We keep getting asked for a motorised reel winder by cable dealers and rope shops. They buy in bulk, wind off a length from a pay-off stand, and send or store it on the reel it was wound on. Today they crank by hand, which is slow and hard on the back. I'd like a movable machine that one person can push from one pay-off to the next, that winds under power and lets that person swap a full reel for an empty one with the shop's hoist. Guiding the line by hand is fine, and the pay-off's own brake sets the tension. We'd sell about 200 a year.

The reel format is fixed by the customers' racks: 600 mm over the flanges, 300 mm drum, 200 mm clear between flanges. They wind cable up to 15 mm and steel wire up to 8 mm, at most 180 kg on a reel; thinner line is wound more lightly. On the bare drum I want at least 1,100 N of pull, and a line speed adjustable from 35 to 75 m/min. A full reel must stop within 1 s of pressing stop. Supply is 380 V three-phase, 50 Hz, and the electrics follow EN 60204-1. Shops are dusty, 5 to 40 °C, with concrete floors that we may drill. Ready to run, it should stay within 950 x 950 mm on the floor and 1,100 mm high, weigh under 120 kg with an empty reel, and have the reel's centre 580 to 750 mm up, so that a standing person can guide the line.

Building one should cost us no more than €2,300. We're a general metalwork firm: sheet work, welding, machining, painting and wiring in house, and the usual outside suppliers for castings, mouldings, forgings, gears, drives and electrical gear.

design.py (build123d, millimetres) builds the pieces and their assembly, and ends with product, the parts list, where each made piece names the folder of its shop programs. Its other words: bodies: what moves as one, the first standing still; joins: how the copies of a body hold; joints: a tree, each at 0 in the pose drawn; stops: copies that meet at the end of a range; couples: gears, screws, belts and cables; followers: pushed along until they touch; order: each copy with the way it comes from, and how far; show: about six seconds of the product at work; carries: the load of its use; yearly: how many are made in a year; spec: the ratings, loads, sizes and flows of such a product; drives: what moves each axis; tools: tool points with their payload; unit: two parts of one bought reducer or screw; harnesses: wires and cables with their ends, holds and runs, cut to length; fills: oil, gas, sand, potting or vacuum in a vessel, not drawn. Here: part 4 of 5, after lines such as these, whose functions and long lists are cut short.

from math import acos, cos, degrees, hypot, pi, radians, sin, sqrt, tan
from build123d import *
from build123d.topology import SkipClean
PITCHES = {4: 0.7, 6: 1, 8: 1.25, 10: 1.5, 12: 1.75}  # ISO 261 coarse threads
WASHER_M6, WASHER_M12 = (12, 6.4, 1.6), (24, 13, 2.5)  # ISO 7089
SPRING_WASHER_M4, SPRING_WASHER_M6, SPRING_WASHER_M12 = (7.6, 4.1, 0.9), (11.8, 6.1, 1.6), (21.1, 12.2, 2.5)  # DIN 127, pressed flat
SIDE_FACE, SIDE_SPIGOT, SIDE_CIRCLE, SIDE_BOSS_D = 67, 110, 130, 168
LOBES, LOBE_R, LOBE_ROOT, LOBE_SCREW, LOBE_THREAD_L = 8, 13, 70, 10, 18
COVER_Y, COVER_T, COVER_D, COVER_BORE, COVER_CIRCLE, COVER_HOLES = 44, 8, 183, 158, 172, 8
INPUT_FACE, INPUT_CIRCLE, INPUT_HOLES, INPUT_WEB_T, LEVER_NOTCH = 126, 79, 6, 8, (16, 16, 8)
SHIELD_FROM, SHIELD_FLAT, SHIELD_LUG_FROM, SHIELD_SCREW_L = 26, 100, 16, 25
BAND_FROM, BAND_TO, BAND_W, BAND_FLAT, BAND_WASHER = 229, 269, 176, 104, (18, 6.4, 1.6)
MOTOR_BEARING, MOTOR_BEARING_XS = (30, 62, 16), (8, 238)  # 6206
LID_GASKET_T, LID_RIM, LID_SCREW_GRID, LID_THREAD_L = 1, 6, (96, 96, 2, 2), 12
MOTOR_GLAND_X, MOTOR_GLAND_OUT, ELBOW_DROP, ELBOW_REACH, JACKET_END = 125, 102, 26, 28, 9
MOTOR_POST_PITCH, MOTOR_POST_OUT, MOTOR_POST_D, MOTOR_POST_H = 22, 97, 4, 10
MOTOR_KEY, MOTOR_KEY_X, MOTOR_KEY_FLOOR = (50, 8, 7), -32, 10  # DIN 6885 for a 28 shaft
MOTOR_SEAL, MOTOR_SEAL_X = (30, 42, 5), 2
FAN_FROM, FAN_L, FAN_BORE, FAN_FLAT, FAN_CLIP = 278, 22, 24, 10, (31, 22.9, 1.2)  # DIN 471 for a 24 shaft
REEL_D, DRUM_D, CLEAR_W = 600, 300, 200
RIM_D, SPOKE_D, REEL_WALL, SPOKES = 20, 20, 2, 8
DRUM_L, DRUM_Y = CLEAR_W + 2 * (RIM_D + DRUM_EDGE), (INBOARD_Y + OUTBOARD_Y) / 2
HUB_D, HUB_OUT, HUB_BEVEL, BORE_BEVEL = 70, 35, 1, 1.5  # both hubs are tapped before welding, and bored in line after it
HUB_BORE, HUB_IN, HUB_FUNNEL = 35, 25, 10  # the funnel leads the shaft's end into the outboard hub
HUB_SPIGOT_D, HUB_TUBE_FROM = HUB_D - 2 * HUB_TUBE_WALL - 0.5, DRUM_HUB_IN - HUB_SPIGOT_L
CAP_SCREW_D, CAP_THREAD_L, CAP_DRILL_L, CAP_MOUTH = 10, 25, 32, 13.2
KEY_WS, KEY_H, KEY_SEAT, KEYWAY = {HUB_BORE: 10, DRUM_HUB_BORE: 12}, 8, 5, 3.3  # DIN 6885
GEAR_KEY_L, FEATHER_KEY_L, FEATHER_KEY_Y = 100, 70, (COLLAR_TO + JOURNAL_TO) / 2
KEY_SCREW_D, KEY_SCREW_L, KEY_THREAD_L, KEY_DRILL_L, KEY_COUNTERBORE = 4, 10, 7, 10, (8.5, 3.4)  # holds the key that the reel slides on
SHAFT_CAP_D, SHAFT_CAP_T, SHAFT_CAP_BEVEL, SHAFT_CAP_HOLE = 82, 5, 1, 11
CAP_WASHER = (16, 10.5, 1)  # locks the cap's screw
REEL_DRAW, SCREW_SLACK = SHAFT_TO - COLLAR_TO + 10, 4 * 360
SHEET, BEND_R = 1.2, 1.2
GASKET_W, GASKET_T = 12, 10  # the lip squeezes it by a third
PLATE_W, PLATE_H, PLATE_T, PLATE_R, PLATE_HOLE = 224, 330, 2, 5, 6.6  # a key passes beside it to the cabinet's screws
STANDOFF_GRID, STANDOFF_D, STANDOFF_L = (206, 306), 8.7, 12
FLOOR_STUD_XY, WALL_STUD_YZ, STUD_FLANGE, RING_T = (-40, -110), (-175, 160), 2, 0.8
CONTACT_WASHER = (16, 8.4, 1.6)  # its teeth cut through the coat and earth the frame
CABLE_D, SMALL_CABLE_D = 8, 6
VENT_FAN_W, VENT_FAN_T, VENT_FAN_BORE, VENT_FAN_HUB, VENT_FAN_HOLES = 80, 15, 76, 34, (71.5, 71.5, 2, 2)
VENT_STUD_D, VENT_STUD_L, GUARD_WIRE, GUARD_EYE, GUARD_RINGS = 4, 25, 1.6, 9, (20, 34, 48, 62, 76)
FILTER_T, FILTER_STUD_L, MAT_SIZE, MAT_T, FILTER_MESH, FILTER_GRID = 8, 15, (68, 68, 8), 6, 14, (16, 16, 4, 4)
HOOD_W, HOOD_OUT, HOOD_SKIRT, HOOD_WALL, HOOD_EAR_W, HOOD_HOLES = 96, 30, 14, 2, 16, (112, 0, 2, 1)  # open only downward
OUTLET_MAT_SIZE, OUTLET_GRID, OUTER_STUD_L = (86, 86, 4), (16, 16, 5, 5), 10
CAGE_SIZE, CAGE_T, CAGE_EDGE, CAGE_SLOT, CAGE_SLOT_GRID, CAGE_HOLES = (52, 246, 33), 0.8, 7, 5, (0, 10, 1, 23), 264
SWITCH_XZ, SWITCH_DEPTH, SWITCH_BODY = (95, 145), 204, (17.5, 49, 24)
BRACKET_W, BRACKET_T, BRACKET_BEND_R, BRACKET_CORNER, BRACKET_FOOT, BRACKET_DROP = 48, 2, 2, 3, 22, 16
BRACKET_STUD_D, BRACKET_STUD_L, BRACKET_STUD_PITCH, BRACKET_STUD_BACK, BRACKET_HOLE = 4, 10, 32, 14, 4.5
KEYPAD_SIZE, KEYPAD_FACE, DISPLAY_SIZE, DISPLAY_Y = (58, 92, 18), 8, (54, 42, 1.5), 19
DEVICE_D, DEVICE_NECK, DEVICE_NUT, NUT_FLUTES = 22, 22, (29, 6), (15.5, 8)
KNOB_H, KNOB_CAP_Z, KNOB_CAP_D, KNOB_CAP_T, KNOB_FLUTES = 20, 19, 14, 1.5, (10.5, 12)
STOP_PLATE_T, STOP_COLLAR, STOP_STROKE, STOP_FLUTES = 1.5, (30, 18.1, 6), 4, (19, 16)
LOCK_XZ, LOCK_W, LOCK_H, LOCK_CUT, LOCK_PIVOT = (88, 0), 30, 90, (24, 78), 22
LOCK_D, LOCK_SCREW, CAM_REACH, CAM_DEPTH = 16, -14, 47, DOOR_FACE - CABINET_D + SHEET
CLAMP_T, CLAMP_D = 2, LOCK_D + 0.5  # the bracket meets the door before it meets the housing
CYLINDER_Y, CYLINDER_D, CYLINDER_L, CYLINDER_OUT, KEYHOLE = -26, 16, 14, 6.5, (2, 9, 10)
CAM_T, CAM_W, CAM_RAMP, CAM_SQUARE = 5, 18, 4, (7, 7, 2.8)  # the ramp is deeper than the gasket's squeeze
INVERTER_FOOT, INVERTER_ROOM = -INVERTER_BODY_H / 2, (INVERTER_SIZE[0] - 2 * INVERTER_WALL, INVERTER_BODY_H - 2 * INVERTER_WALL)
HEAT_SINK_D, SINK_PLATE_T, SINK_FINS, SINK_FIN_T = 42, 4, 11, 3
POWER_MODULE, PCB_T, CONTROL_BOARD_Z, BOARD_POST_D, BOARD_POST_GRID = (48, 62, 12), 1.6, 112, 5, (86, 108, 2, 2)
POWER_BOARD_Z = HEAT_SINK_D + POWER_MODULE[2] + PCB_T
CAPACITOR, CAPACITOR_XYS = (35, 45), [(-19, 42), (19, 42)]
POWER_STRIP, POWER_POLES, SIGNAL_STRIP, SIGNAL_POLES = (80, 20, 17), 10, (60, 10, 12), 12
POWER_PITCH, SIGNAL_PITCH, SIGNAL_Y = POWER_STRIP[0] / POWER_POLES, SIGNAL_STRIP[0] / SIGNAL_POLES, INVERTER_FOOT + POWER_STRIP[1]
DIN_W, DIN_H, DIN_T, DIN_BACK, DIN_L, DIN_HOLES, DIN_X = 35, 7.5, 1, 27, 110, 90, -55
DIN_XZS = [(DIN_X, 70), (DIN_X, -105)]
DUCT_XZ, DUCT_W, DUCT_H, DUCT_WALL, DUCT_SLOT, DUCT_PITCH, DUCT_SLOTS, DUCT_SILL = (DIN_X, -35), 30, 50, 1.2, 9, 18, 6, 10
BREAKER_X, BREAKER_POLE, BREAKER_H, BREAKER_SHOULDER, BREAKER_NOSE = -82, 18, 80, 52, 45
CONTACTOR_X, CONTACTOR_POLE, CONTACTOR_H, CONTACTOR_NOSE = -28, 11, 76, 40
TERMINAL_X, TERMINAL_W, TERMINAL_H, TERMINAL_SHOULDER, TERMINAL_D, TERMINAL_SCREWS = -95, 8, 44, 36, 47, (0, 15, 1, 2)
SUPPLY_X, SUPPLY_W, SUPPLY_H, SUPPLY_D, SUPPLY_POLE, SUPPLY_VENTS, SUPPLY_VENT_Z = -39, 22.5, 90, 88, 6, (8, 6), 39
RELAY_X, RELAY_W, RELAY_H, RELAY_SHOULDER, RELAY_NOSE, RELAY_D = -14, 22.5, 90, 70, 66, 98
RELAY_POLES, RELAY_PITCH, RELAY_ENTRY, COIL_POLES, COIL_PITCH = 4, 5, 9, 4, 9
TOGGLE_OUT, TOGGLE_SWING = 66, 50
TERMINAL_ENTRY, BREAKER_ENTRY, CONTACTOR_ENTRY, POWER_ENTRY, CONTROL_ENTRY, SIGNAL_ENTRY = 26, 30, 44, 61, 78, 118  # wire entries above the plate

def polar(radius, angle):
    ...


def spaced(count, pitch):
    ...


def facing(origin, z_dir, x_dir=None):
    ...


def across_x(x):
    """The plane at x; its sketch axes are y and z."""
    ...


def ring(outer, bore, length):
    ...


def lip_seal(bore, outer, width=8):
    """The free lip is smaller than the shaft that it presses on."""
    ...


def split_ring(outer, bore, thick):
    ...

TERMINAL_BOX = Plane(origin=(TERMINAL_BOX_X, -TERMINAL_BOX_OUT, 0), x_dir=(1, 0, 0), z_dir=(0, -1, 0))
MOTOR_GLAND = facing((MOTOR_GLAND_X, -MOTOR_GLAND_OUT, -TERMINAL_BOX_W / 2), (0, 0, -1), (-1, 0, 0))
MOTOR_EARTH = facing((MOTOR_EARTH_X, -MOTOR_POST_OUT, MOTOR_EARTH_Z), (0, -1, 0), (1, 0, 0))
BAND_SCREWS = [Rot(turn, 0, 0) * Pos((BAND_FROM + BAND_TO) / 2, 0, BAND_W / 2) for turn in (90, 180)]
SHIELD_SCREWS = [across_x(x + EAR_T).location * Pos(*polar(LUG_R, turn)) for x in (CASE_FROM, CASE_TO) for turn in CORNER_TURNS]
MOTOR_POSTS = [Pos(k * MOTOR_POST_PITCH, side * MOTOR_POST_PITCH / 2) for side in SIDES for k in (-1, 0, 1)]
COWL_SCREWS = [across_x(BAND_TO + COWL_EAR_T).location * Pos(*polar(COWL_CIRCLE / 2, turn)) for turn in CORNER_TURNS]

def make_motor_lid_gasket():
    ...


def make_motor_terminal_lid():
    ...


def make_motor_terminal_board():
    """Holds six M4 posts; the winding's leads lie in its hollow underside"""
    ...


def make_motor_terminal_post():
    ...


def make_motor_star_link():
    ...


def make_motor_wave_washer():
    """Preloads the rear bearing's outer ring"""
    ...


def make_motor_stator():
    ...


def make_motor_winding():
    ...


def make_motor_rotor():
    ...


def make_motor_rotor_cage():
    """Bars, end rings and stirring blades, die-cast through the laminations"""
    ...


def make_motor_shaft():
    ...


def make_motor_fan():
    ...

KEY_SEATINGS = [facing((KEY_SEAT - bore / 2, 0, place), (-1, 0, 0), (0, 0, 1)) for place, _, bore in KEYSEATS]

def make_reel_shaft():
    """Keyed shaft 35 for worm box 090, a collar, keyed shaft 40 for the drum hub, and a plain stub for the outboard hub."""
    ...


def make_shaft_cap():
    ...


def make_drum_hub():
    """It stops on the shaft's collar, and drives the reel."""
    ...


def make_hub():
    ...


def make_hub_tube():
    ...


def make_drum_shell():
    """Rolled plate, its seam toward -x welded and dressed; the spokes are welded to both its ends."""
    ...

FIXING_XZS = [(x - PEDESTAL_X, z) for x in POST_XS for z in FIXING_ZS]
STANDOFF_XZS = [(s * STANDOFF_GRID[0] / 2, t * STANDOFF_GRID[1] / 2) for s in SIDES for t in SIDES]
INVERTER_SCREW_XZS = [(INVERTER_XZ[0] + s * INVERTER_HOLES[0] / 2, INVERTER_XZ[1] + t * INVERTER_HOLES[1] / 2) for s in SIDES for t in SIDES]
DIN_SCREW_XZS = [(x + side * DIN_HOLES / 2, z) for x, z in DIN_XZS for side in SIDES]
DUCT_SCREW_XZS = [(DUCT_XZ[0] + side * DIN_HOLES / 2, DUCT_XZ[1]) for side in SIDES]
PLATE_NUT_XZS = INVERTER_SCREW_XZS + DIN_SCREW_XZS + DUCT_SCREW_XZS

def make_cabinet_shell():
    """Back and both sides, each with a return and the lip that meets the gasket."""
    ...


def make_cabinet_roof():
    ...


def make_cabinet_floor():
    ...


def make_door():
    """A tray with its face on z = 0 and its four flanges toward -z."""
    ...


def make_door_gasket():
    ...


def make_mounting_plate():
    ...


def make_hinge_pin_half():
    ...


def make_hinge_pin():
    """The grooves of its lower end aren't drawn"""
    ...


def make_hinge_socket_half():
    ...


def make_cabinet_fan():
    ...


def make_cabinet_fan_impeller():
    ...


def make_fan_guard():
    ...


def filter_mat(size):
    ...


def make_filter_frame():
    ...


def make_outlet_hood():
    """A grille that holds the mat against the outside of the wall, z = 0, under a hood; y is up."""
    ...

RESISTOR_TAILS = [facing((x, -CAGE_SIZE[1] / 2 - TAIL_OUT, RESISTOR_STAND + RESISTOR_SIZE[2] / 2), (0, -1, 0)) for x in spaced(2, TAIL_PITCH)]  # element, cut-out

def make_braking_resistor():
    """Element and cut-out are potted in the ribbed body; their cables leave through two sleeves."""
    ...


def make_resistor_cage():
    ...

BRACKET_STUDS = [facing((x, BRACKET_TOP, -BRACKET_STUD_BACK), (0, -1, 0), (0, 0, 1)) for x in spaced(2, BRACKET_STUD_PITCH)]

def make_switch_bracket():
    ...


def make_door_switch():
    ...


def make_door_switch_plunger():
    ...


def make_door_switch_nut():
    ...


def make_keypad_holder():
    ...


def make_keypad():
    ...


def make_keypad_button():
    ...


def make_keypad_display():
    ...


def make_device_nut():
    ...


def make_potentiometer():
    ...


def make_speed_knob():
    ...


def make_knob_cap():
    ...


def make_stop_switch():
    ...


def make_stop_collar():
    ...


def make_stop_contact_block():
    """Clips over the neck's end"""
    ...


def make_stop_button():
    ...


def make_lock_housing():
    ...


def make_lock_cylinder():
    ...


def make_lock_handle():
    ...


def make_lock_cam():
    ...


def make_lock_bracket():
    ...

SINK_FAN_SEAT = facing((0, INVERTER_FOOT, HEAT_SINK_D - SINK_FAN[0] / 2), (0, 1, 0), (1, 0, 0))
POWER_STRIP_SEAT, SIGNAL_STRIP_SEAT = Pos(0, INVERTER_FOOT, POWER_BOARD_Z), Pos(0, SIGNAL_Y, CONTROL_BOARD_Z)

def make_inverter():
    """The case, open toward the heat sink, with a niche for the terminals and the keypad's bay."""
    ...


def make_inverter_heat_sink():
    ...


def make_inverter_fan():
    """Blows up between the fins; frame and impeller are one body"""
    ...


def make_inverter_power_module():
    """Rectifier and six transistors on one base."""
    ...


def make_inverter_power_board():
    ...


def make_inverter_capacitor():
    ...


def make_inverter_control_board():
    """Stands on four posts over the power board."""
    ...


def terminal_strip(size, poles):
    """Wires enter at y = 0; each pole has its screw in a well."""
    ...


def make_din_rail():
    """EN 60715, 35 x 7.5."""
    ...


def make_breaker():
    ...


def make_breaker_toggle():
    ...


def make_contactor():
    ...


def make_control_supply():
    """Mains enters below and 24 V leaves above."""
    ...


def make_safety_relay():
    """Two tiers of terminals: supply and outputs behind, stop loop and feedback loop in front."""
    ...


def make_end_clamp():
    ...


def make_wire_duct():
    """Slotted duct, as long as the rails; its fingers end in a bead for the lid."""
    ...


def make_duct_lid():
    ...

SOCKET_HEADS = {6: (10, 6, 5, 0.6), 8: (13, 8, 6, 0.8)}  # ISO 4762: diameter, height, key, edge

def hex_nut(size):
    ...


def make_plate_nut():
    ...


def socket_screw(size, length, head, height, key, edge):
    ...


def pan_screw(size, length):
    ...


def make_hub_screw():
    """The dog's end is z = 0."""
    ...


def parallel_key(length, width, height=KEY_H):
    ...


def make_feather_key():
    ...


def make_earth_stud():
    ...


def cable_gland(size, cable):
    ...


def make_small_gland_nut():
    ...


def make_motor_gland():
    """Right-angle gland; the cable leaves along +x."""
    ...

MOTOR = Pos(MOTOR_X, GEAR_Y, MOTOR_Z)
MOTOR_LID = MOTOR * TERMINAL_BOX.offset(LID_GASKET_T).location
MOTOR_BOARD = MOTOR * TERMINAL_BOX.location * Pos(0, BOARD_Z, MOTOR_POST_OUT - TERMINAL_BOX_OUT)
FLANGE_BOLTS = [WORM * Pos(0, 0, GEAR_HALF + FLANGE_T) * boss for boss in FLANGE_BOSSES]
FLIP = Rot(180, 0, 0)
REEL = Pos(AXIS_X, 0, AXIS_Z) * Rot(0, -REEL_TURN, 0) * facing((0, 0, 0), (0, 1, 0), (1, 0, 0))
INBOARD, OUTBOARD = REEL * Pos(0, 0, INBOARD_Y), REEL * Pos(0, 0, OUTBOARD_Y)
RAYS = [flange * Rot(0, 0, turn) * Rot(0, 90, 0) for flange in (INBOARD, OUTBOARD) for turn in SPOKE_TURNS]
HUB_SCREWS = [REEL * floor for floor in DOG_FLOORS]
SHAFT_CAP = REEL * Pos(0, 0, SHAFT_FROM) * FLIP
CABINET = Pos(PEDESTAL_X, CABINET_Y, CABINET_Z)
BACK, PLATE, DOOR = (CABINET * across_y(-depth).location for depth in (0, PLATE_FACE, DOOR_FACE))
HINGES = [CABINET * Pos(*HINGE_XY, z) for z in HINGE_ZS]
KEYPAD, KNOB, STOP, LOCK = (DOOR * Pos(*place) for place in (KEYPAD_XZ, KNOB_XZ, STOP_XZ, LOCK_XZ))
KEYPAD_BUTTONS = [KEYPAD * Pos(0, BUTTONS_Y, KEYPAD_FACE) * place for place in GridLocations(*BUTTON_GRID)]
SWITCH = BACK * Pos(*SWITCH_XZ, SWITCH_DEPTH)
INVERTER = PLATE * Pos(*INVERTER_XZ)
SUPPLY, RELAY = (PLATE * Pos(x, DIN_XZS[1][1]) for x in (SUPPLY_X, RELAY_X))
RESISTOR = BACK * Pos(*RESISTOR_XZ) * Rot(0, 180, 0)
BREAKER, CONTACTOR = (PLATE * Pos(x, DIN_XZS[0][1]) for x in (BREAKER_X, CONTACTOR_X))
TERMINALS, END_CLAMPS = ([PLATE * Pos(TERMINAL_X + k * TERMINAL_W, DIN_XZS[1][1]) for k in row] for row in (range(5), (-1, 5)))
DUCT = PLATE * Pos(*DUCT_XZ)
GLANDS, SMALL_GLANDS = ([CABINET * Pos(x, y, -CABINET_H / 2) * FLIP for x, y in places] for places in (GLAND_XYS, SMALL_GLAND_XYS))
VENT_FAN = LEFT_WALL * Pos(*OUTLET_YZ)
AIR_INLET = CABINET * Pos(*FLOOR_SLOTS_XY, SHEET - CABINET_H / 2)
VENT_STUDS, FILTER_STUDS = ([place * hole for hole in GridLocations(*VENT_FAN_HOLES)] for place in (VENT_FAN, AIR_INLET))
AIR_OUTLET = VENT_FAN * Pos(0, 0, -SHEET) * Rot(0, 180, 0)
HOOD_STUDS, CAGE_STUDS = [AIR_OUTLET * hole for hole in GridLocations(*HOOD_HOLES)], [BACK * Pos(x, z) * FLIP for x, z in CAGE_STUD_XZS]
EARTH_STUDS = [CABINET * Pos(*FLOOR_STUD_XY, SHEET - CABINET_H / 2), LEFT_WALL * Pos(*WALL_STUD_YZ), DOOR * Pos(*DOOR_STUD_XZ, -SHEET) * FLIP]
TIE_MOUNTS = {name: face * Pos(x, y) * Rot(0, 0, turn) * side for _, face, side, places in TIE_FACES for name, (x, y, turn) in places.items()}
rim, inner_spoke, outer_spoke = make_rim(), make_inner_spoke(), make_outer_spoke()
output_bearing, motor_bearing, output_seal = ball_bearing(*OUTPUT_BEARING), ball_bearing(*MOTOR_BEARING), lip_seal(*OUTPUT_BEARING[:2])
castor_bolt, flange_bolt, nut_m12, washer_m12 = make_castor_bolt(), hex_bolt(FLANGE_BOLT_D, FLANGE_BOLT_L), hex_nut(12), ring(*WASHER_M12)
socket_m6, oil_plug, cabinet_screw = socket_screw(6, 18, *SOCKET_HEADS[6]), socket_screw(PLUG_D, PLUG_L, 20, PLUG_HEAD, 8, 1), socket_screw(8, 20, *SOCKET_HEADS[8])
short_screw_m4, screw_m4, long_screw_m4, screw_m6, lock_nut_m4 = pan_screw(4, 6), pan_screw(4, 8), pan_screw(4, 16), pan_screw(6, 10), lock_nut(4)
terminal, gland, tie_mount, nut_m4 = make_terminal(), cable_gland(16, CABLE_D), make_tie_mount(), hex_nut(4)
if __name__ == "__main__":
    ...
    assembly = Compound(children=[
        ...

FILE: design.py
        MOTOR * TERMINAL_BOX.location * make_motor_lid_gasket(),  # Motor lid gasket-1
        MOTOR_LID * make_motor_terminal_lid(),  # Motor terminal lid-1
        MOTOR_BOARD * make_motor_terminal_board(),  # Motor terminal board-1
        *[MOTOR_BOARD * post * make_motor_terminal_post() for post in MOTOR_POSTS],  # Motor terminal post
        MOTOR_BOARD * MOTOR_POSTS[4] * make_motor_star_link(),  # Motor star link-1
        *[post * Pos(0, 0, RING_T) * nut_m4 for post in (*(MOTOR_BOARD * place for place in MOTOR_POSTS), MOTOR * MOTOR_EARTH)],  # Motor terminal nut
        MOTOR * make_motor_stator(),  # Motor stator-1
        MOTOR * make_motor_winding(),  # Motor winding-1
        MOTOR * make_motor_rotor(),  # Motor rotor-1
        MOTOR * make_motor_rotor_cage(),  # Motor rotor cage-1
        MOTOR * make_motor_shaft(),  # Motor shaft-1
        MOTOR * make_motor_fan(),  # Motor fan-1
        *[MOTOR * across_x(x).location * motor_bearing for x in MOTOR_BEARING_XS],  # Motor bearing
        MOTOR * facing((MOTOR_KEY_X, MOTOR_KEY_FLOOR, 0), (0, 1, 0), (1, 0, 0)) * parallel_key(*MOTOR_KEY),  # Motor key-1
        MOTOR * across_x(FAN_FROM + FAN_L).location * split_ring(*FAN_CLIP),  # Motor fan circlip-1
        MOTOR * across_x(MOTOR_SEAL_X).location * lip_seal(*MOTOR_SEAL),  # Motor shaft seal-1
        MOTOR * across_x(MOTOR_BEARING_XS[1] + MOTOR_BEARING[2]).location * make_motor_wave_washer(),  # Motor wave washer-1
        *[MOTOR * place * socket_screw(6, SHIELD_SCREW_L, *SOCKET_HEADS[6]) for place in SHIELD_SCREWS],  # Motor shield screw
        *[MOTOR * place * ring(*BAND_WASHER) for place in BAND_SCREWS],  # Motor band washer
        *[MOTOR * place * Pos(0, 0, BAND_WASHER[2]) * pan_screw(6, 12) for place in BAND_SCREWS],  # Motor band screw
        *[MOTOR * place * screw_m4 for place in COWL_SCREWS],  # Motor cowl screw
        *[MOTOR_LID * Pos(0, 0, LID_RIM) * place * long_screw_m4 for place in GridLocations(*LID_SCREW_GRID)],  # Motor lid screw
        *[place * washer_m12 for place in FLANGE_BOLTS],  # Flange washer
        *[place * Pos(0, 0, WASHER_M12[2]) * split_ring(*SPRING_WASHER_M12) for place in FLANGE_BOLTS],  # Flange lock washer
        *[place * Pos(0, 0, WASHER_M12[2] + SPRING_WASHER_M12[2]) * flange_bolt for place in FLANGE_BOLTS],  # Flange bolt

        REEL * make_reel_shaft(),  # Reel shaft-1
        REEL * KEY_SEATINGS[0] * parallel_key(GEAR_KEY_L, KEY_WS[HUB_BORE]),  # Gearbox key-1
        REEL * KEY_SEATINGS[1] * make_feather_key(),  # Feather key-1
        REEL * KEY_SEATINGS[1] * Pos(0, 0, KEY_H - KEY_COUNTERBORE[1]) * pan_screw(KEY_SCREW_D, KEY_SCREW_L),  # Key screw-1
        SHAFT_CAP * make_shaft_cap(),  # Shaft cap-1
        SHAFT_CAP * Pos(0, 0, SHAFT_CAP_T) * ring(*CAP_WASHER),  # Cap lock washer-1
        SHAFT_CAP * Pos(0, 0, SHAFT_CAP_T + CAP_WASHER[2]) * socket_screw(CAP_SCREW_D, 25, 17.5, 5.5, 6, 4.5),  # Cap screw-1
        INBOARD * make_drum_hub(),  # Drum hub-1
        INBOARD * Pos(0, 0, HUB_TUBE_FROM) * make_hub_tube(),  # Hub tube-1
        OUTBOARD * Rot(0, 180, 0) * make_hub(),  # Hub-1
        *[place * make_hub_screw() for place in HUB_SCREWS],  # Hub screw
        *[flange * rim for flange in (INBOARD, OUTBOARD)],  # Rim
        *[ray * Pos(0, 0, HUB_D / 2) * inner_spoke for ray in RAYS],  # Inner spoke
        *[ray * Pos(0, 0, DRUM_D / 2) * outer_spoke for ray in RAYS],  # Outer spoke
        REEL * Pos(0, 0, DRUM_Y) * make_drum_shell(),  # Drum shell-1

        CABINET * make_cabinet_shell(),  # Cabinet shell-1
        CABINET * make_cabinet_roof(),  # Cabinet roof-1
        CABINET * make_cabinet_floor(),  # Cabinet floor-1
        *[BACK * Pos(x, z, SHEET) * ring(*CONTACT_WASHER) for x, z in FIXING_XZS],  # Cabinet washer
        *[BACK * Pos(x, z, SHEET + CONTACT_WASHER[2]) * cabinet_screw for x, z in FIXING_XZS],  # Cabinet screw
        *[BACK * Pos(x, z) * ring(STANDOFF_D, 6, STANDOFF_L) for x, z in STANDOFF_XZS],  # Standoff
        *[hinge * make_hinge_pin_half() for hinge in HINGES],  # Hinge pin half
        *[hinge * make_hinge_socket_half() for hinge in HINGES],  # Hinge socket half
        *[hinge * make_hinge_pin() for hinge in HINGES],  # Hinge pin
        DOOR * make_door(),  # Door-1
        DOOR * Pos(0, 0, -SHEET - GASKET_T) * make_door_gasket(),  # Door gasket-1
        KEYPAD * make_keypad_holder(),  # Keypad holder-1
        KEYPAD * make_keypad(),  # Keypad-1
        KEYPAD * Pos(0, DISPLAY_Y, KEYPAD_FACE) * make_keypad_display(),  # Keypad display-1
        *[place * make_keypad_button() for place in KEYPAD_BUTTONS[1::2]],  # Keypad menu button
        KEYPAD_BUTTONS[0] * make_keypad_button(),  # Keypad run button-1
        KEYPAD_BUTTONS[2] * make_keypad_button(),  # Keypad stop button-1
        KNOB * make_potentiometer(),  # Potentiometer-1
        KNOB * make_speed_knob(),  # Speed knob-1
        KNOB * Pos(0, 0, KNOB_CAP_Z) * make_knob_cap(),  # Knob cap-1
        STOP * make_stop_switch(),  # Stop switch-1
        STOP * Pos(0, 0, STOP_PLATE_T) * make_stop_collar(),  # Stop collar-1
        STOP * make_stop_button(),  # Stop button-1
        STOP * Pos(0, 0, -DEVICE_NECK) * make_stop_contact_block(),  # Stop contact block-1
        *[device * Pos(0, 0, -SHEET) * FLIP * make_device_nut() for device in (KNOB, STOP)],  # Device nut
        LOCK * make_lock_housing(),  # Lock housing-1
        LOCK * Pos(0, CYLINDER_Y, CYLINDER_OUT) * make_lock_cylinder(),  # Lock cylinder-1
        LOCK * Pos(0, LOCK_PIVOT) * make_lock_handle(),  # Lock handle-1
        LOCK * Pos(0, LOCK_PIVOT, -CAM_DEPTH) * make_lock_cam(),  # Lock cam-1
        LOCK * Pos(0, LOCK_SCREW, -SHEET) * make_lock_bracket(),  # Lock bracket-1
        LOCK * Pos(0, LOCK_PIVOT, -CAM_DEPTH - CAM_T) * FLIP * split_ring(*SPRING_WASHER_M4),  # Cam lock washer-1
        *[LOCK * Pos(0, y, -depth) * FLIP * screw_m4 for y, depth in ((LOCK_SCREW, CLAMP_D + CLAMP_T), (LOCK_PIVOT, CAM_DEPTH + CAM_T + SPRING_WASHER_M4[2]))],  # Lock screw
        SWITCH * make_switch_bracket(),  # Switch bracket-1
        *[SWITCH * place * ring(BRACKET_STUD_D, 0, BRACKET_STUD_L) for place in BRACKET_STUDS],  # Bracket stud
        *[SWITCH * place * Pos(0, 0, BRACKET_T) * lock_nut_m4 for place in BRACKET_STUDS],  # Bracket nut
        SWITCH * make_door_switch(),  # Door switch-1
        SWITCH * make_door_switch_plunger(),  # Door switch plunger-1
        SWITCH * Pos(0, 0, BRACKET_T) * make_door_switch_nut(),  # Door switch nut-1
        *[place * Pos(0, 0, -SHEET) * ring(VENT_STUD_D, 0, VENT_STUD_L) for place in VENT_STUDS],  # Fan stud
        VENT_FAN * make_cabinet_fan(),  # Cabinet fan-1
        VENT_FAN * make_cabinet_fan_impeller(),  # Cabinet fan impeller-1
        VENT_FAN * Pos(0, 0, VENT_FAN_T) * make_fan_guard(),  # Fan guard-1
        *[place * Pos(0, 0, VENT_FAN_T + GUARD_WIRE) * lock_nut_m4 for place in VENT_STUDS],  # Fan nut
        *[place * Pos(0, 0, -SHEET) * ring(VENT_STUD_D, 0, FILTER_STUD_L) for place in FILTER_STUDS],  # Filter stud
        AIR_INLET * filter_mat(MAT_SIZE),  # Filter mat-1
        AIR_INLET * make_filter_frame(),  # Filter frame-1
        *[place * Pos(0, 0, FILTER_T) * lock_nut_m4 for place in FILTER_STUDS],  # Filter nut
        *[place * Pos(0, 0, -SHEET) * ring(VENT_STUD_D, 0, OUTER_STUD_L) for place in HOOD_STUDS + CAGE_STUDS],  # Outer stud
        AIR_OUTLET * filter_mat(OUTLET_MAT_SIZE),  # Outlet filter mat-1

        AIR_OUTLET * make_outlet_hood(),  # Outlet hood-1
        *[place * Pos(0, 0, HOOD_WALL) * lock_nut_m4 for place in HOOD_STUDS],  # Hood nut
        RESISTOR * make_braking_resistor(),  # Braking resistor-1
        RESISTOR * make_resistor_cage(),  # Resistor cage-1
        *[place * Pos(0, 0, CAGE_T) * lock_nut_m4 for place in CAGE_STUDS],  # Resistor nut

        PLATE * make_mounting_plate(),  # Mounting plate-1
        *[PLATE * Pos(x, z, -PLATE_T) * FLIP * make_plate_nut() for x, z in PLATE_NUT_XZS],  # Plate nut
        *[PLATE * Pos(x, z) * screw_m6 for x, z in STANDOFF_XZS],  # Plate screw
        INVERTER * make_inverter(),  # Inverter-1
        INVERTER * make_inverter_heat_sink(),  # Inverter heat sink-1
        INVERTER * SINK_FAN_SEAT * make_inverter_fan(),  # Inverter fan-1
        INVERTER * Pos(0, 0, HEAT_SINK_D) * make_inverter_power_module(),  # Inverter power module-1
        INVERTER * Pos(0, 0, POWER_BOARD_Z) * make_inverter_power_board(),  # Inverter power board-1
        *[INVERTER * Pos(x, y, POWER_BOARD_Z) * make_inverter_capacitor() for x, y in CAPACITOR_XYS],  # Inverter capacitor
        INVERTER * POWER_STRIP_SEAT * terminal_strip(POWER_STRIP, POWER_POLES),  # Inverter power terminals-1
        INVERTER * Pos(0, 0, CONTROL_BOARD_Z) * make_inverter_control_board(),  # Inverter control board-1
        INVERTER * SIGNAL_STRIP_SEAT * terminal_strip(SIGNAL_STRIP, SIGNAL_POLES),  # Inverter signal terminals-1
        *[PLATE * Pos(x, z, SINK_PLATE_T) * pan_screw(4, 10) for x, z in INVERTER_SCREW_XZS],  # Inverter screw
        *[PLATE * Pos(x, z) * make_din_rail() for x, z in DIN_XZS],  # DIN rail
        *[PLATE * Pos(x, z, DIN_T) * short_screw_m4 for x, z in DIN_SCREW_XZS],  # Rail screw
        BREAKER * make_breaker(),  # Breaker-1
        BREAKER * Pos(0, 0, TOGGLE_OUT) * make_breaker_toggle(),  # Breaker toggle-1
        CONTACTOR * make_contactor(),  # Contactor-1
        SUPPLY * make_control_supply(),  # Control supply-1
        RELAY * make_safety_relay(),  # Safety relay-1
        *[place * terminal for place in TERMINALS[:3]],  # Terminal
        *[place * terminal for place in TERMINALS[3:]],  # Earth terminal
        *[place * make_end_clamp() for place in END_CLAMPS],  # End clamp
        DUCT * make_wire_duct(),  # Wire duct-1
        *[PLATE * Pos(x, z, DUCT_WALL) * short_screw_m4 for x, z in DUCT_SCREW_XZS],  # Duct screw
        DUCT * Pos(0, 0, DUCT_H) * make_duct_lid(),  # Duct lid-1
        MOTOR * MOTOR_GLAND * make_motor_gland(),  # Motor gland-1
        *[place * gland for place in GLANDS],  # Gland
        *[place * FLIP * Pos(0, 0, SHEET) * hex_nut(16) for place in GLANDS],  # Gland nut
        *[place * cable_gland(12, SMALL_CABLE_D) for place in SMALL_GLANDS],  # Small gland
        *[place * FLIP * Pos(0, 0, SHEET) * make_small_gland_nut() for place in SMALL_GLANDS],  # Small gland nut
        *[place * make_earth_stud() for place in EARTH_STUDS],  # Earth stud
        *[place * Pos(0, 0, STUD_FLANGE + RING_T) * ring(*WASHER_M6) for place in EARTH_STUDS],  # Earth washer
        *[place * Pos(0, 0, STUD_FLANGE + RING_T + WASHER_M6[2]) * split_ring(*SPRING_WASHER_M6) for place in EARTH_STUDS],  # Earth lock washer
        *[place * Pos(0, 0, STUD_FLANGE + RING_T + WASHER_M6[2] + SPRING_WASHER_M6[2]) * hex_nut(6) for place in EARTH_STUDS],  # Earth nut
        *[place * tie_mount for place in TIE_MOUNTS.values()],  # Tie mount
    ])


# ---------------------------------------------------------------- Product

BLUE, GREY, SILVER = "#0a48c4 paint", "#c3cbc9 paint", "#b9bdc3 paint"
STEEL, DRUM_STEEL, SHAFT_STEEL, SHEET_STEEL, PLATE_STEEL = "mild steel S235", "structural steel S355", "alloy steel 42CrMo4", "steel DC01", "galvanised steel DX51D"
GEARBOX_UNIT = "worm gearbox 090, 15:1, hollow shaft 35, IEC 100 B5 input, oil-filled"
MOTOR_UNIT = "induction motor 380 V 2200 W 1400 rpm, IEC 100 B5"
CASTOR_UNIT = "heavy-duty fixed plate castor 50, cast nylon wheel, 250 kg"  # standing on three wheels with a full coil, the rear left one carries 170 kg
BRAKE_CASTOR_UNIT = "heavy-duty swivel plate castor 45 with brake, 150 kg"
HINGE_UNIT = "weld-on barrel hinge 8 x 50 with 120 degree stop"
KEYPAD_UNIT = "inverter keypad 5 V with display and door holder"
KNOB_UNIT = "panel potentiometer 22 mm, 10 kohm, with dial and knob"
STOP_UNIT = "emergency stop head 22 mm, latching, twist to release"
LOCK_UNIT = "flush cabinet cam lock 30 x 90 with key"
SWITCH_UNIT = "door interlock switch with sprung plunger, M12 bush, 1 NO, 24 V 3 A"
INVERTER_UNIT = "inverter drive 380 V 2200 W, three-phase, vector control, with brake chopper and fan"
FAN_UNIT = "axial fan 80 x 80 x 15, 24 V 2 W, with leads"
RESISTOR_UNIT = "caged aluminium-housed braking resistor 250 ohm 200 W, IP54, with hand-reset thermal cut-out 150 C (1 NC) and two cables"
BREAKER_UNIT = "circuit breaker and isolator switch, 3-pole C10, 400 V"
# The heaviest coil is an estimate: steel wire, filling 60% of the reel. It stays on the reel, which is changed whole, hanging in a hoist's sling.
# The drive pulls 1270 N on the bare drum, and 1900 N at its peak. The line comes in over either end, and two of the four M20 8.8 floor bolts through the anchor pads
# hold the other end: 790 N of lift and 2300 N of shear on a bolt at worst. The castors serve only to move the machine, with the reel empty.
REEL_RPM, REEL_TORQUE, COIL_KG = 93, 190, 200


def point(place, x=0, y=0, z=0):
    return [round(v, 3) for v in (place * Pos(x, y, z)).position]


def way(place, x=0, y=0, z=1):
    return [round(v, 6) for v in (place * Pos(x, y, z)).position - place.position]


def copies(name, last, first=1):
    return [f"{name}-{n}" for n in range(first, last + 1)]


def made(names, material, finish, **more):
    return {name: {"folder": name.lower().replace(" ", "_"), "material": material, "finish": finish, **more} for name in names}


def bought(name, finish, material, grams, **more):
    return {"bought": name, "finish": finish, "material": material, "grams": grams, **more}


def thread(male, size, pitch, start, end):
    return {"male": male, "d": size, "pitch": pitch, "from": start, "to": end}


def lobe_threads(side):
    places = [polar(SIDE_CIRCLE / 2, 360 / LOBES * k) for k in range(LOBES)]
    return [thread(False, LOBE_SCREW, PITCHES[LOBE_SCREW], [x, side * SIDE_FACE, z], [x, side * (SIDE_FACE - LOBE_THREAD_L), z]) for x, z in places]


def put(names, direction=None, travel=60):
    step = {"put": [names] if isinstance(names, str) else names}
    return step | {"from": direction, "travel": travel} if direction else step


def led(names, *moves):
    """A step of several straight moves, each a direction and a length, from the place outward."""
    return put(names) | {"path": [[v * length for v in direction] for direction, length in moves]}


def joint(name, kind, on, moves, place, **more):
    """A joint about or along the z axis of its place."""
    return {"name": name, "type": kind, "on": on, "moves": moves, "at": point(place), "axis": way(place), **more}


ABOVE, BELOW, FRONT, REAR, LEFT, RIGHT = [0, 0, 1], [0, 0, -1], [0, -1, 0], [0, 1, 0], [-1, 0, 0], [1, 0, 0]
CASTORS = [(kind, n) for kind in ("Brake castor", "Castor") for n in (1, 2)]
SEAT_BEAMS = ["Front seat beam-1", "Rear seat beam-1"]
KEYS = ["Gearbox key-1", "Feather key-1"]
PLATE_NUTS = copies("Plate nut", len(PLATE_NUT_XZS))
EARTH_STACK = ("washer", "lock washer", "nut")
HUBS, RIMS, INNER_SPOKES, OUTER_SPOKES = ["Drum hub-1", "Hub-1"], copies("Rim", 2), copies("Inner spoke", len(RAYS)), copies("Outer spoke", len(RAYS))
SCREWS_SLACK = {f"hub screw {n}": SCREW_SLACK for n in (1, 2)}
GEARBOX_PARTS = ["Gearbox housing-1", "Gearbox cover-1", "Gearbox input flange-1", *copies("Gearbox screw", COVER_HOLES + INPUT_HOLES), "Worm-1", "Worm wheel-1", "Hollow shaft-1",
                 *copies("Output bearing", 2), *copies("Output shim", 2), *copies("Output seal", 2), "Worm tail bearing-1", "Worm input bearing-1", "Worm circlip-1",
                 "Worm end cap-1", "Input seal-1", "Cover O-ring-1", "Input O-ring-1", "Breather plug-1", *copies("Oil plug", 2), *copies("Plug washer", 3),
                 *copies("Output seal garter", 2), "Input seal garter-1"]
ROTOR_PARTS = ["Motor shaft-1", "Motor key-1", "Motor rotor-1", "Motor rotor cage-1", "Motor fan-1", "Motor fan circlip-1"]
MOTOR_PARTS = ["Motor case-1", "Motor flange-1", "Motor end shield-1", *copies("Motor shield screw", 8), "Motor cowl band-1", "Motor fan cowl-1",
               "Motor terminal board-1", *copies("Motor terminal post", 6), "Motor star link-1", "Motor stator-1", "Motor winding-1", *ROTOR_PARTS,
               *copies("Motor bearing", 2), "Motor wave washer-1", "Motor shaft seal-1", *copies("Motor band screw", 2), *copies("Motor cowl screw", 4),
               *copies("Motor band washer", 2)]
KEYPAD_PARTS = ["Keypad holder-1", "Keypad-1", "Keypad display-1", *copies("Keypad menu button", 2), "Keypad run button-1", "Keypad stop button-1"]
INVERTER_PARTS = ["Inverter-1", "Inverter heat sink-1", "Inverter fan-1", "Inverter power module-1", "Inverter power board-1", *copies("Inverter capacitor", 2),
                  "Inverter power terminals-1", "Inverter control board-1", "Inverter signal terminals-1"]
RAIL_BLOCKS = [*copies("Terminal", 3), *copies("Earth terminal", 2), *copies("End clamp", 2), "Control supply-1", "Safety relay-1"]
MOUNT_COPIES = dict(zip(TIE_MOUNTS, copies("Tie mount", len(TIE_MOUNTS))))


def flange_steps(row, side):
    """The inboard (0) or outboard (1) rim takes its spokes in a welding jig, and is then slid onto the drum from that side."""
    spokes = list(zip(OUTER_SPOKES, RAYS))[row * SPOKES:(row + 1) * SPOKES]
    steps = [put(RIMS[row]), *[led(spoke, (way(ray), -10), (side, 40)) for spoke, ray in spokes]]
    return [{"group": f"flange {row + 1}", "steps": steps}, put(f"@flange {row + 1}", side)]


def on_plate(x, y, z):
    return point(PLATE, x, y, z)


def ferrules(copy, at, out, pitch=0, row=RIGHT):
    end = {"on": copy, "by": "ferrule", "at": at, "out": out}
    return end | {"row": row, "pitch": pitch} if pitch else end


def mounts(names):
    return [MOUNT_COPIES[name] for name in names]


def ties(bundle, *names):
    """A cable tie through each of those mounts, round a bundle of that diameter."""
    return {name: {"tie": MOUNT_COPIES[name], "at": point(TIE_MOUNTS[name], z=5.5 + bundle / 2), "along": way(TIE_MOUNTS[name], 0, 1, 0)} for name in names}


def earth_ring(stud, out):
    place = EARTH_STUDS[stud - 1]
    return {"on": f"Earth stud-{stud}", "by": "ring M6", "at": point(place, z=STUD_FLANGE), "out": out, "row": way(place)}


def resistor_tail(n):
    return {"on": "Braking resistor-1", "by": "mould", "at": point(RESISTOR * RESISTOR_TAILS[n]), "out": BELOW}


def small_gland(n):
    return {"by": f"Small gland-{n + 1}", "at": point(SMALL_GLANDS[n], z=10), "along": ABOVE}


def drip_loop(n):
    """The lowest point of the cable between the resistor and that gland."""
    return point(SMALL_GLANDS[n], 0, -25, 55)


def phases(start, end, nets):
    return [[net, f"{start}.{n}", f"{end}.{n}", f"1.5 mm2 {colour} 600 V", LINE_AMPS] for n, (net, colour) in enumerate(zip(nets, PHASE_COLOURS), 1)]


def four_cores(nets, amps):
    return [[net, str(n), str(n), colour, amps * (n < 4)] for n, (net, colour) in enumerate(zip((*nets, "PE"), (*PHASE_COLOURS, "green-yellow")), 1)]


# Supply: 3 x 380 V and earth, 50 Hz, 6 A, through the left gland to the terminals, then breaker, contactor and inverter R S T.
# The supply cable goes on to the site's isolator, and is drawn cut off under its gland
# Motor: inverter U V W, 0 to 380 V, 5 A, in the motor cable. Its fan is on its shaft; the inverter feeds its own fan.
# Control supply: 380 V, 0.1 A, from two phases behind the breaker, in the control feed; it gives 24 V DC, limited to 1 A, and its 0 V is earthed.
# Stop circuit, stop category 1: 24 V, 0.3 A, in the stop harness. Door switch and stop button lie in the safety relay's loop. When either opens, the instant
# output drops the inverter's quick-stop input X1, which brakes a full reel in 0.7 s (180 N m, half a turn); after 1 s the delayed output drops the contactor.
# The relay closes again only if the contactor's mirror contact shows it open, and the inverter then waits for reset and run on the keypad. No mains reaches the door.
# Braking resistor: inverter P+ and PB, 700 V DC, 2.8 A while it brakes, in the brake cable; it takes the 620 J of a full reel. Its studs earth the cage.
# Resistor cut-out: 24 V, 0.4 A, in its own cable, between the control supply and the safety relay's A1, which also feeds the contactor's coil.
# If the chopper sticks or the line overhauls the reel, it opens, drops the contactor at once, and stays open until it is reset by hand.
# Cabinet fan: 24 V, 0.1 A, whenever the breaker is on. Its leads run in the stop harness, to the control supply and to a twin ferrule at the safety relay's A2.
# Speed knob: inverter +10V, AI and GND, 1 mA. Keypad: the inverter's RJ45 port, 5 V. Both are in the signal harness.
# Earth: the two earth terminals clamp the rail, and so the plate; wires go on to inverter, motor and cabinet, and from the cabinet to the door.
# The cabinet's screws earth the frame, through contact washers and rivet nuts set in bare holes.
LINE_AMPS, MOTOR_AMPS, FEED_AMPS, COIL_AMPS, FAN_AMPS, LOOP_AMPS, BRAKE_AMPS, PHASE_COLOURS = 6, 5, 0.1, 0.2, 0.1, 0.01, 0.9, ("brown", "black", "grey")
EARTH_WIRE, COIL_WIRE = "1.5 mm2 green-yellow", "0.75 mm2 blue flex"
DUCT_Z = DUCT_XZ[1]
POWER_XS, SIGNAL_XS = spaced(POWER_POLES, POWER_PITCH), spaced(SIGNAL_POLES, SIGNAL_PITCH)  # R S T PE U V W PE P+ PB; +10V AI GND first, X1 COM in the middle
RELAY_PINS = {n: point(RELAY, x, RELAY_H / 2, RELAY_SHOULDER - RELAY_ENTRY) for n, x in enumerate(spaced(RELAY_POLES, RELAY_PITCH), 1)}  # A2 A1, delayed and instant output
ELBOW = MOTOR * MOTOR_GLAND * Pos(0, 0, ELBOW_DROP)
harnesses = [
    {"name": "Supply", "after": "Plate screw-1",
     "ends": {"mains": {"by": "open", "at": point(GLANDS[0], z=45), "out": ABOVE},
              "x1": ferrules("Terminal-2", point(TERMINALS[1], TERMINAL_W / 2, -TERMINAL_H / 2, TERMINAL_ENTRY), BELOW, TERMINAL_W)},
     "holds": {"gland": {"by": "Gland-1", "at": point(GLANDS[0], z=10), "along": ABOVE}},
     "runs": [["mains", 35, "gland", 69, "x1"]],
     "cables": [{"kind": "4x1.5 black cable", "d": CABLE_D, "from": "mains", "to": "x1", "cores": four_cores(("L1", "L2", "L3"), LINE_AMPS)}]},
    {"name": "Breaker feed", "after": "Plate screw-1",
     "ends": {"x1": ferrules("Terminal-2", point(TERMINALS[1], 0, TERMINAL_H / 2, TERMINAL_ENTRY), ABOVE, TERMINAL_W),
              "q1": ferrules("Breaker-1", point(BREAKER, 0, -BREAKER_H / 2, BREAKER_ENTRY), BELOW, BREAKER_POLE)},
     "runs": [{"via": ["x1", 0, on_plate(BREAKER_X, DUCT_Z - 18, 26), on_plate(BREAKER_X, DUCT_Z + 8, 30), "q1"], "dressed": True}],
     "wires": phases("x1", "q1", ("L1", "L2", "L3"))},
    {"name": "Contactor feed", "after": "Plate screw-1",
     "ends": {"q1": ferrules("Breaker-1", point(BREAKER, 0, BREAKER_H / 2, BREAKER_ENTRY), ABOVE, BREAKER_POLE),
              "k1": ferrules("Contactor-1", point(CONTACTOR, 0, CONTACTOR_H / 2, CONTACTOR_ENTRY), ABOVE, CONTACTOR_POLE)},
     "runs": [["q1", 125, on_plate(DIN_X, 160, 37), "k1"]],
     "wires": phases("q1", "k1", ("1L1", "1L2", "1L3"))},
    {"name": "Control feed", "after": "Plate screw-1",
     "ends": {"tap": ferrules("Contactor-1", point(CONTACTOR, CONTACTOR_POLE / 2, CONTACTOR_H / 2, CONTACTOR_ENTRY - 10), ABOVE, CONTACTOR_POLE),
              "g1": ferrules("Control supply-1", point(SUPPLY, 0, -SUPPLY_H / 2, CONTROL_ENTRY), BELOW, 2 * SUPPLY_POLE)},
     "holds": ties(6, "feed high", "feed low"),
     "runs": [{"via": ["tap", 0, on_plate(-22, 138, 30), on_plate(1, 138, 14), on_plate(1, 40, 14), "feed high"], "dressed": True},
              {"via": ["feed high", 0, on_plate(4, -14, 9), on_plate(4, -55, 9), "feed low"], "dressed": True},
              {"via": ["feed low", 0, on_plate(11, -177, 9), on_plate(SUPPLY_X, -177, CONTROL_ENTRY), "g1"], "dressed": True}],
     "wires": [[f"1L{n + 1}", f"tap.{n}", f"g1.{n}", f"1 mm2 {PHASE_COLOURS[n]} 600 V", FEED_AMPS] for n in (1, 2)]},
    {"name": "Control earth", "after": "Plate screw-1",
     "ends": {"x1": ferrules("Earth terminal-2", point(TERMINALS[4], 0, TERMINAL_H / 2, TERMINAL_ENTRY), ABOVE),
              "g1": ferrules("Control supply-1", point(SUPPLY, -SUPPLY_POLE, SUPPLY_H / 2, CONTROL_ENTRY), ABOVE)},
     "runs": [["x1", 90, on_plate(-65, -60, 45), on_plate(-61, -40, 70), "g1"]],
     "wires": [["PE", "x1.1", "g1.1", EARTH_WIRE]]},
    {"name": "Inverter feed", "after": "Plate screw-1",
     "ends": {"k1": ferrules("Contactor-1", point(CONTACTOR, 0, -CONTACTOR_H / 2, CONTACTOR_ENTRY), BELOW, CONTACTOR_POLE),
              "u1": ferrules("Inverter power terminals-1", point(INVERTER, POWER_XS[1], INVERTER_FOOT, POWER_ENTRY), BELOW, POWER_PITCH)},
     "runs": [{"via": ["k1", 0, on_plate(CONTACTOR_X, DUCT_Z - 9, 40), on_plate(5, DUCT_Z - 9, 40), on_plate(5, -100, 42), on_plate(32, -100, POWER_ENTRY), "u1"], "dressed": True}],
     "wires": phases("k1", "u1", "RST")},
    {"name": "Inverter earth", "after": "Plate screw-1",
     "ends": {"x1": ferrules("Earth terminal-1", point(TERMINALS[3], 0, TERMINAL_H / 2, TERMINAL_ENTRY), ABOVE),
              "u1": ferrules("Inverter power terminals-1", point(INVERTER, POWER_XS[3], INVERTER_FOOT, POWER_ENTRY), BELOW)},
     "runs": [{"via": ["x1", 0, on_plate(-64, DUCT_Z - 20, 26), on_plate(-64, DUCT_Z - 5, 26), on_plate(5, DUCT_Z - 5, 26), on_plate(5, -82, 26),
                       on_plate(48, -82, 40), on_plate(48, -82, POWER_ENTRY), "u1"], "dressed": True}],
     "wires": [["PE", "x1.1", "u1.1", EARTH_WIRE]]},
    {"name": "Cabinet earth", "after": "Plate screw-1",
     "ends": {"x1": ferrules("Earth terminal-2", point(TERMINALS[4], 0, -TERMINAL_H / 2, TERMINAL_ENTRY), BELOW), "stud": earth_ring(1, REAR)},
     "runs": [["x1", 105, on_plate(-55, -172, 42), "stud"]],
     "wires": [["PE", "x1.1", "stud.1", EARTH_WIRE]]},
    {"name": "Motor", "after": "Plate screw-1",
     "ends": {"u1": ferrules("Inverter power terminals-1", point(INVERTER, POWER_XS[5] + POWER_PITCH / 2, INVERTER_FOOT, POWER_ENTRY), BELOW, POWER_PITCH),
              "jacket": {"by": "strip", "at": point(ELBOW, JACKET_END), "along": RIGHT},
              "m1": {"on": "Motor terminal board-1", "by": "ring M4", "at": point(MOTOR_BOARD, y=-MOTOR_POST_PITCH / 2), "out": BELOW, "row": FRONT,
                     "pins": {str(k + 2): point(MOTOR_BOARD, k * MOTOR_POST_PITCH, -MOTOR_POST_PITCH / 2) for k in (-1, 0, 1)}},
              "pe": {"on": "Motor case-1", "by": "ring M4", "at": point(MOTOR * MOTOR_EARTH), "out": RIGHT, "row": FRONT}},
     "holds": {"gland": {"by": "Gland-2", "at": point(GLANDS[1], z=10), "along": BELOW},
               "elbow": {"by": "Motor gland-1", "at": point(ELBOW, ELBOW_REACH - 2), "along": RIGHT},
               "fan": {"at": point(MOTOR * MOTOR_GLAND, z=-10), "along": ABOVE}},
     "runs": [["u1", 150, "gland", 613, [-52, -170, 99], [-17, -163, 135], [33, -148, 147], [48, -108, 190], [47, -96, 255], [44, -106, 335], [43, -120, 420],
               [56, -122, 475], [97, -122, 494], "elbow", 17, "jacket", 43, "fan", 54, "m1"], ["fan", 54, "pe"]],
     "cables": [{"kind": "4x1.5 white cable", "d": CABLE_D, "from": "u1", "to": "jacket", "cores": four_cores("UVW", MOTOR_AMPS)}],
     "wires": [*[[net, f"jacket.{n}", f"m1.{n}", f"1.5 mm2 {colour}", MOTOR_AMPS] for n, (net, colour) in enumerate(zip("UVW", PHASE_COLOURS), 1)],
               ["PE", "jacket.4", "pe.1", EARTH_WIRE]]},
    {"name": "Brake", "after": "Plate screw-1",
     "ends": {"r1": resistor_tail(0),
              "u1": ferrules("Inverter power terminals-1", point(INVERTER, POWER_XS[8] + POWER_PITCH / 2, INVERTER_FOOT, POWER_ENTRY), BELOW, POWER_PITCH)},
     "holds": {"gland": small_gland(0)},
     "runs": [["r1", 160, drip_loop(0), "gland", 148, "u1"]],
     "cables": [{"kind": "2x1 silicone cable 1000 V", "d": SMALL_CABLE_D, "from": "r1", "to": "u1",
                 "cores": [["P+", "1", "1", "brown", BRAKE_AMPS], ["PB", "2", "2", "black", BRAKE_AMPS]]}]},
    {"name": "Cut-out", "after": MOUNT_COPIES["roof"],
     "ends": {"r1": resistor_tail(1),
              "jacket": {"by": "strip", "at": on_plate(4, -72, CONTROL_ENTRY - 10), "along": ABOVE},
              "g1": ferrules("Control supply-1", point(SUPPLY, SUPPLY_POLE, SUPPLY_H / 2, CONTROL_ENTRY - 10), ABOVE),
              "k2": ferrules("Safety relay-1", RELAY_PINS[2], ABOVE)},
     "holds": {"gland": small_gland(1), "fork": {"at": on_plate(-6, -25, CONTROL_ENTRY - 14), "along": LEFT}},
     "runs": [["r1", 160, drip_loop(1), "gland", 148, on_plate(20, -120, 70), "jacket", 51, "fork", 44, "g1"], ["fork", 34, "k2"]],
     "cables": [{"kind": "2x0.75 silicone cable", "d": SMALL_CABLE_D, "from": "r1", "to": "jacket",
                 "cores": [["+24V", "1", "1", "brown", 2 * COIL_AMPS], ["24V cool", "2", "2", "blue", 2 * COIL_AMPS]]}],
     "wires": [["+24V", "g1.1", "jacket.1", "0.75 mm2 brown silicone", 2 * COIL_AMPS], ["24V cool", "jacket.2", "k2.1", "0.75 mm2 blue silicone", 2 * COIL_AMPS]]},
    {"name": "Door earth", "after": MOUNT_COPIES["roof"],
     "ends": {"wall": earth_ring(2, BELOW), "door": earth_ring(3, BELOW) | {"after": "@door"}},
     "holds": ties(4, "earth wall", "earth door"),
     "runs": [["wall", 35, "earth wall", 210, on_plate(-112, 25, 186), "earth door", 35, "door"]],
     "wires": [["PE", "wall.1", "door.1", EARTH_WIRE + " flex"]]},
    {"name": "Stop", "after": MOUNT_COPIES["roof"],
     "ends": {"g1": ferrules("Control supply-1", point(SUPPLY, SUPPLY_POLE / 2, SUPPLY_H / 2, CONTROL_ENTRY), ABOVE, SUPPLY_POLE),
              "coil": ferrules("Contactor-1", point(CONTACTOR, 0, CONTACTOR_NOSE / 2, CONTROL_ENTRY), ABOVE, COIL_PITCH),  # A1 21 22 A2
              "k2": ferrules("Safety relay-1", RELAY_PINS[3], ABOVE) | {"pins": {str(n): RELAY_PINS[n] for n in (1, 3, 4)}},
              "loops": ferrules("Safety relay-1", point(RELAY, 0, RELAY_NOSE / 2, RELAY_D - RELAY_ENTRY), ABOVE, RELAY_PITCH),
              "u1": ferrules("Inverter signal terminals-1", point(INVERTER, 0, SIGNAL_Y, SIGNAL_ENTRY), BELOW, SIGNAL_PITCH),
              "switch": ferrules("Door switch-1", point(SWITCH, z=-SWITCH_BODY[2]), REAR, SWITCH_BODY[1] / 3, ABOVE),
              "fan": {"on": "Cabinet fan-1", "by": "lead", "at": point(VENT_FAN, -VENT_FAN_W / 4, VENT_FAN_W / 2, VENT_FAN_T / 2), "out": ABOVE, "row": FRONT, "pitch": 2},
              "stop": ferrules("Stop contact block-1", point(STOP, 0, 20, -36), ABOVE, 14)},
     "holds": {"fork": {"at": on_plate(-65, 138, 85), "along": [-0.8, -0.6, 0]}, "root": {"at": on_plate(-8, -6, CONTROL_ENTRY), "along": ABOVE},
               **ties(5, "roof", "stop inner"), **ties(7, "stop wall", "stop door"), **ties(9, "control low", "control high")},
     "runs": [["g1", 62, "root"], ["k2", 57, "root"], ["loops", 67, "root"], ["u1", 148, on_plate(45, -77, 110), on_plate(5, -68, 96), "root"],
              ["root", 34, "control low", 49, "control high", 105, "fork"], ["coil", 67, "fork"], ["switch", 100, "roof", 125, "fork"], ["fan", 90, "fork"],
              {"via": ["fork", 105, "stop wall", 205, on_plate(-112, 5, 150), on_plate(-108, -15, 188), "stop door"], "cover": "spiral"},
              ["stop door", 34, "stop inner", 102, "stop"]],
     "wires": [["0V", "k2.1", "g1.1", COIL_WIRE, COIL_AMPS], ["24V loop", "loops.1", "switch.1", COIL_WIRE, LOOP_AMPS],
               ["24V shut", "switch.2", "stop.1", COIL_WIRE, LOOP_AMPS], ["24V free", "stop.2", "loops.2", COIL_WIRE, LOOP_AMPS],
               ["24V mirror", "loops.3", "coil.2", COIL_WIRE, LOOP_AMPS], ["24V open", "coil.3", "loops.4", COIL_WIRE, LOOP_AMPS],
               ["24V coil", "k2.3", "coil.1", COIL_WIRE, COIL_AMPS], ["0V", "coil.4", "g1.1", COIL_WIRE, COIL_AMPS],
               ["24V X1", "k2.4", "u1.1", COIL_WIRE, LOOP_AMPS], ["0V", "u1.2", "coil.4", COIL_WIRE, LOOP_AMPS],
               ["+24V", "g1.2", "fan.1", "AWG24 red", FAN_AMPS], ["0V", "fan.2", "k2.1", "AWG24 black", FAN_AMPS]]},
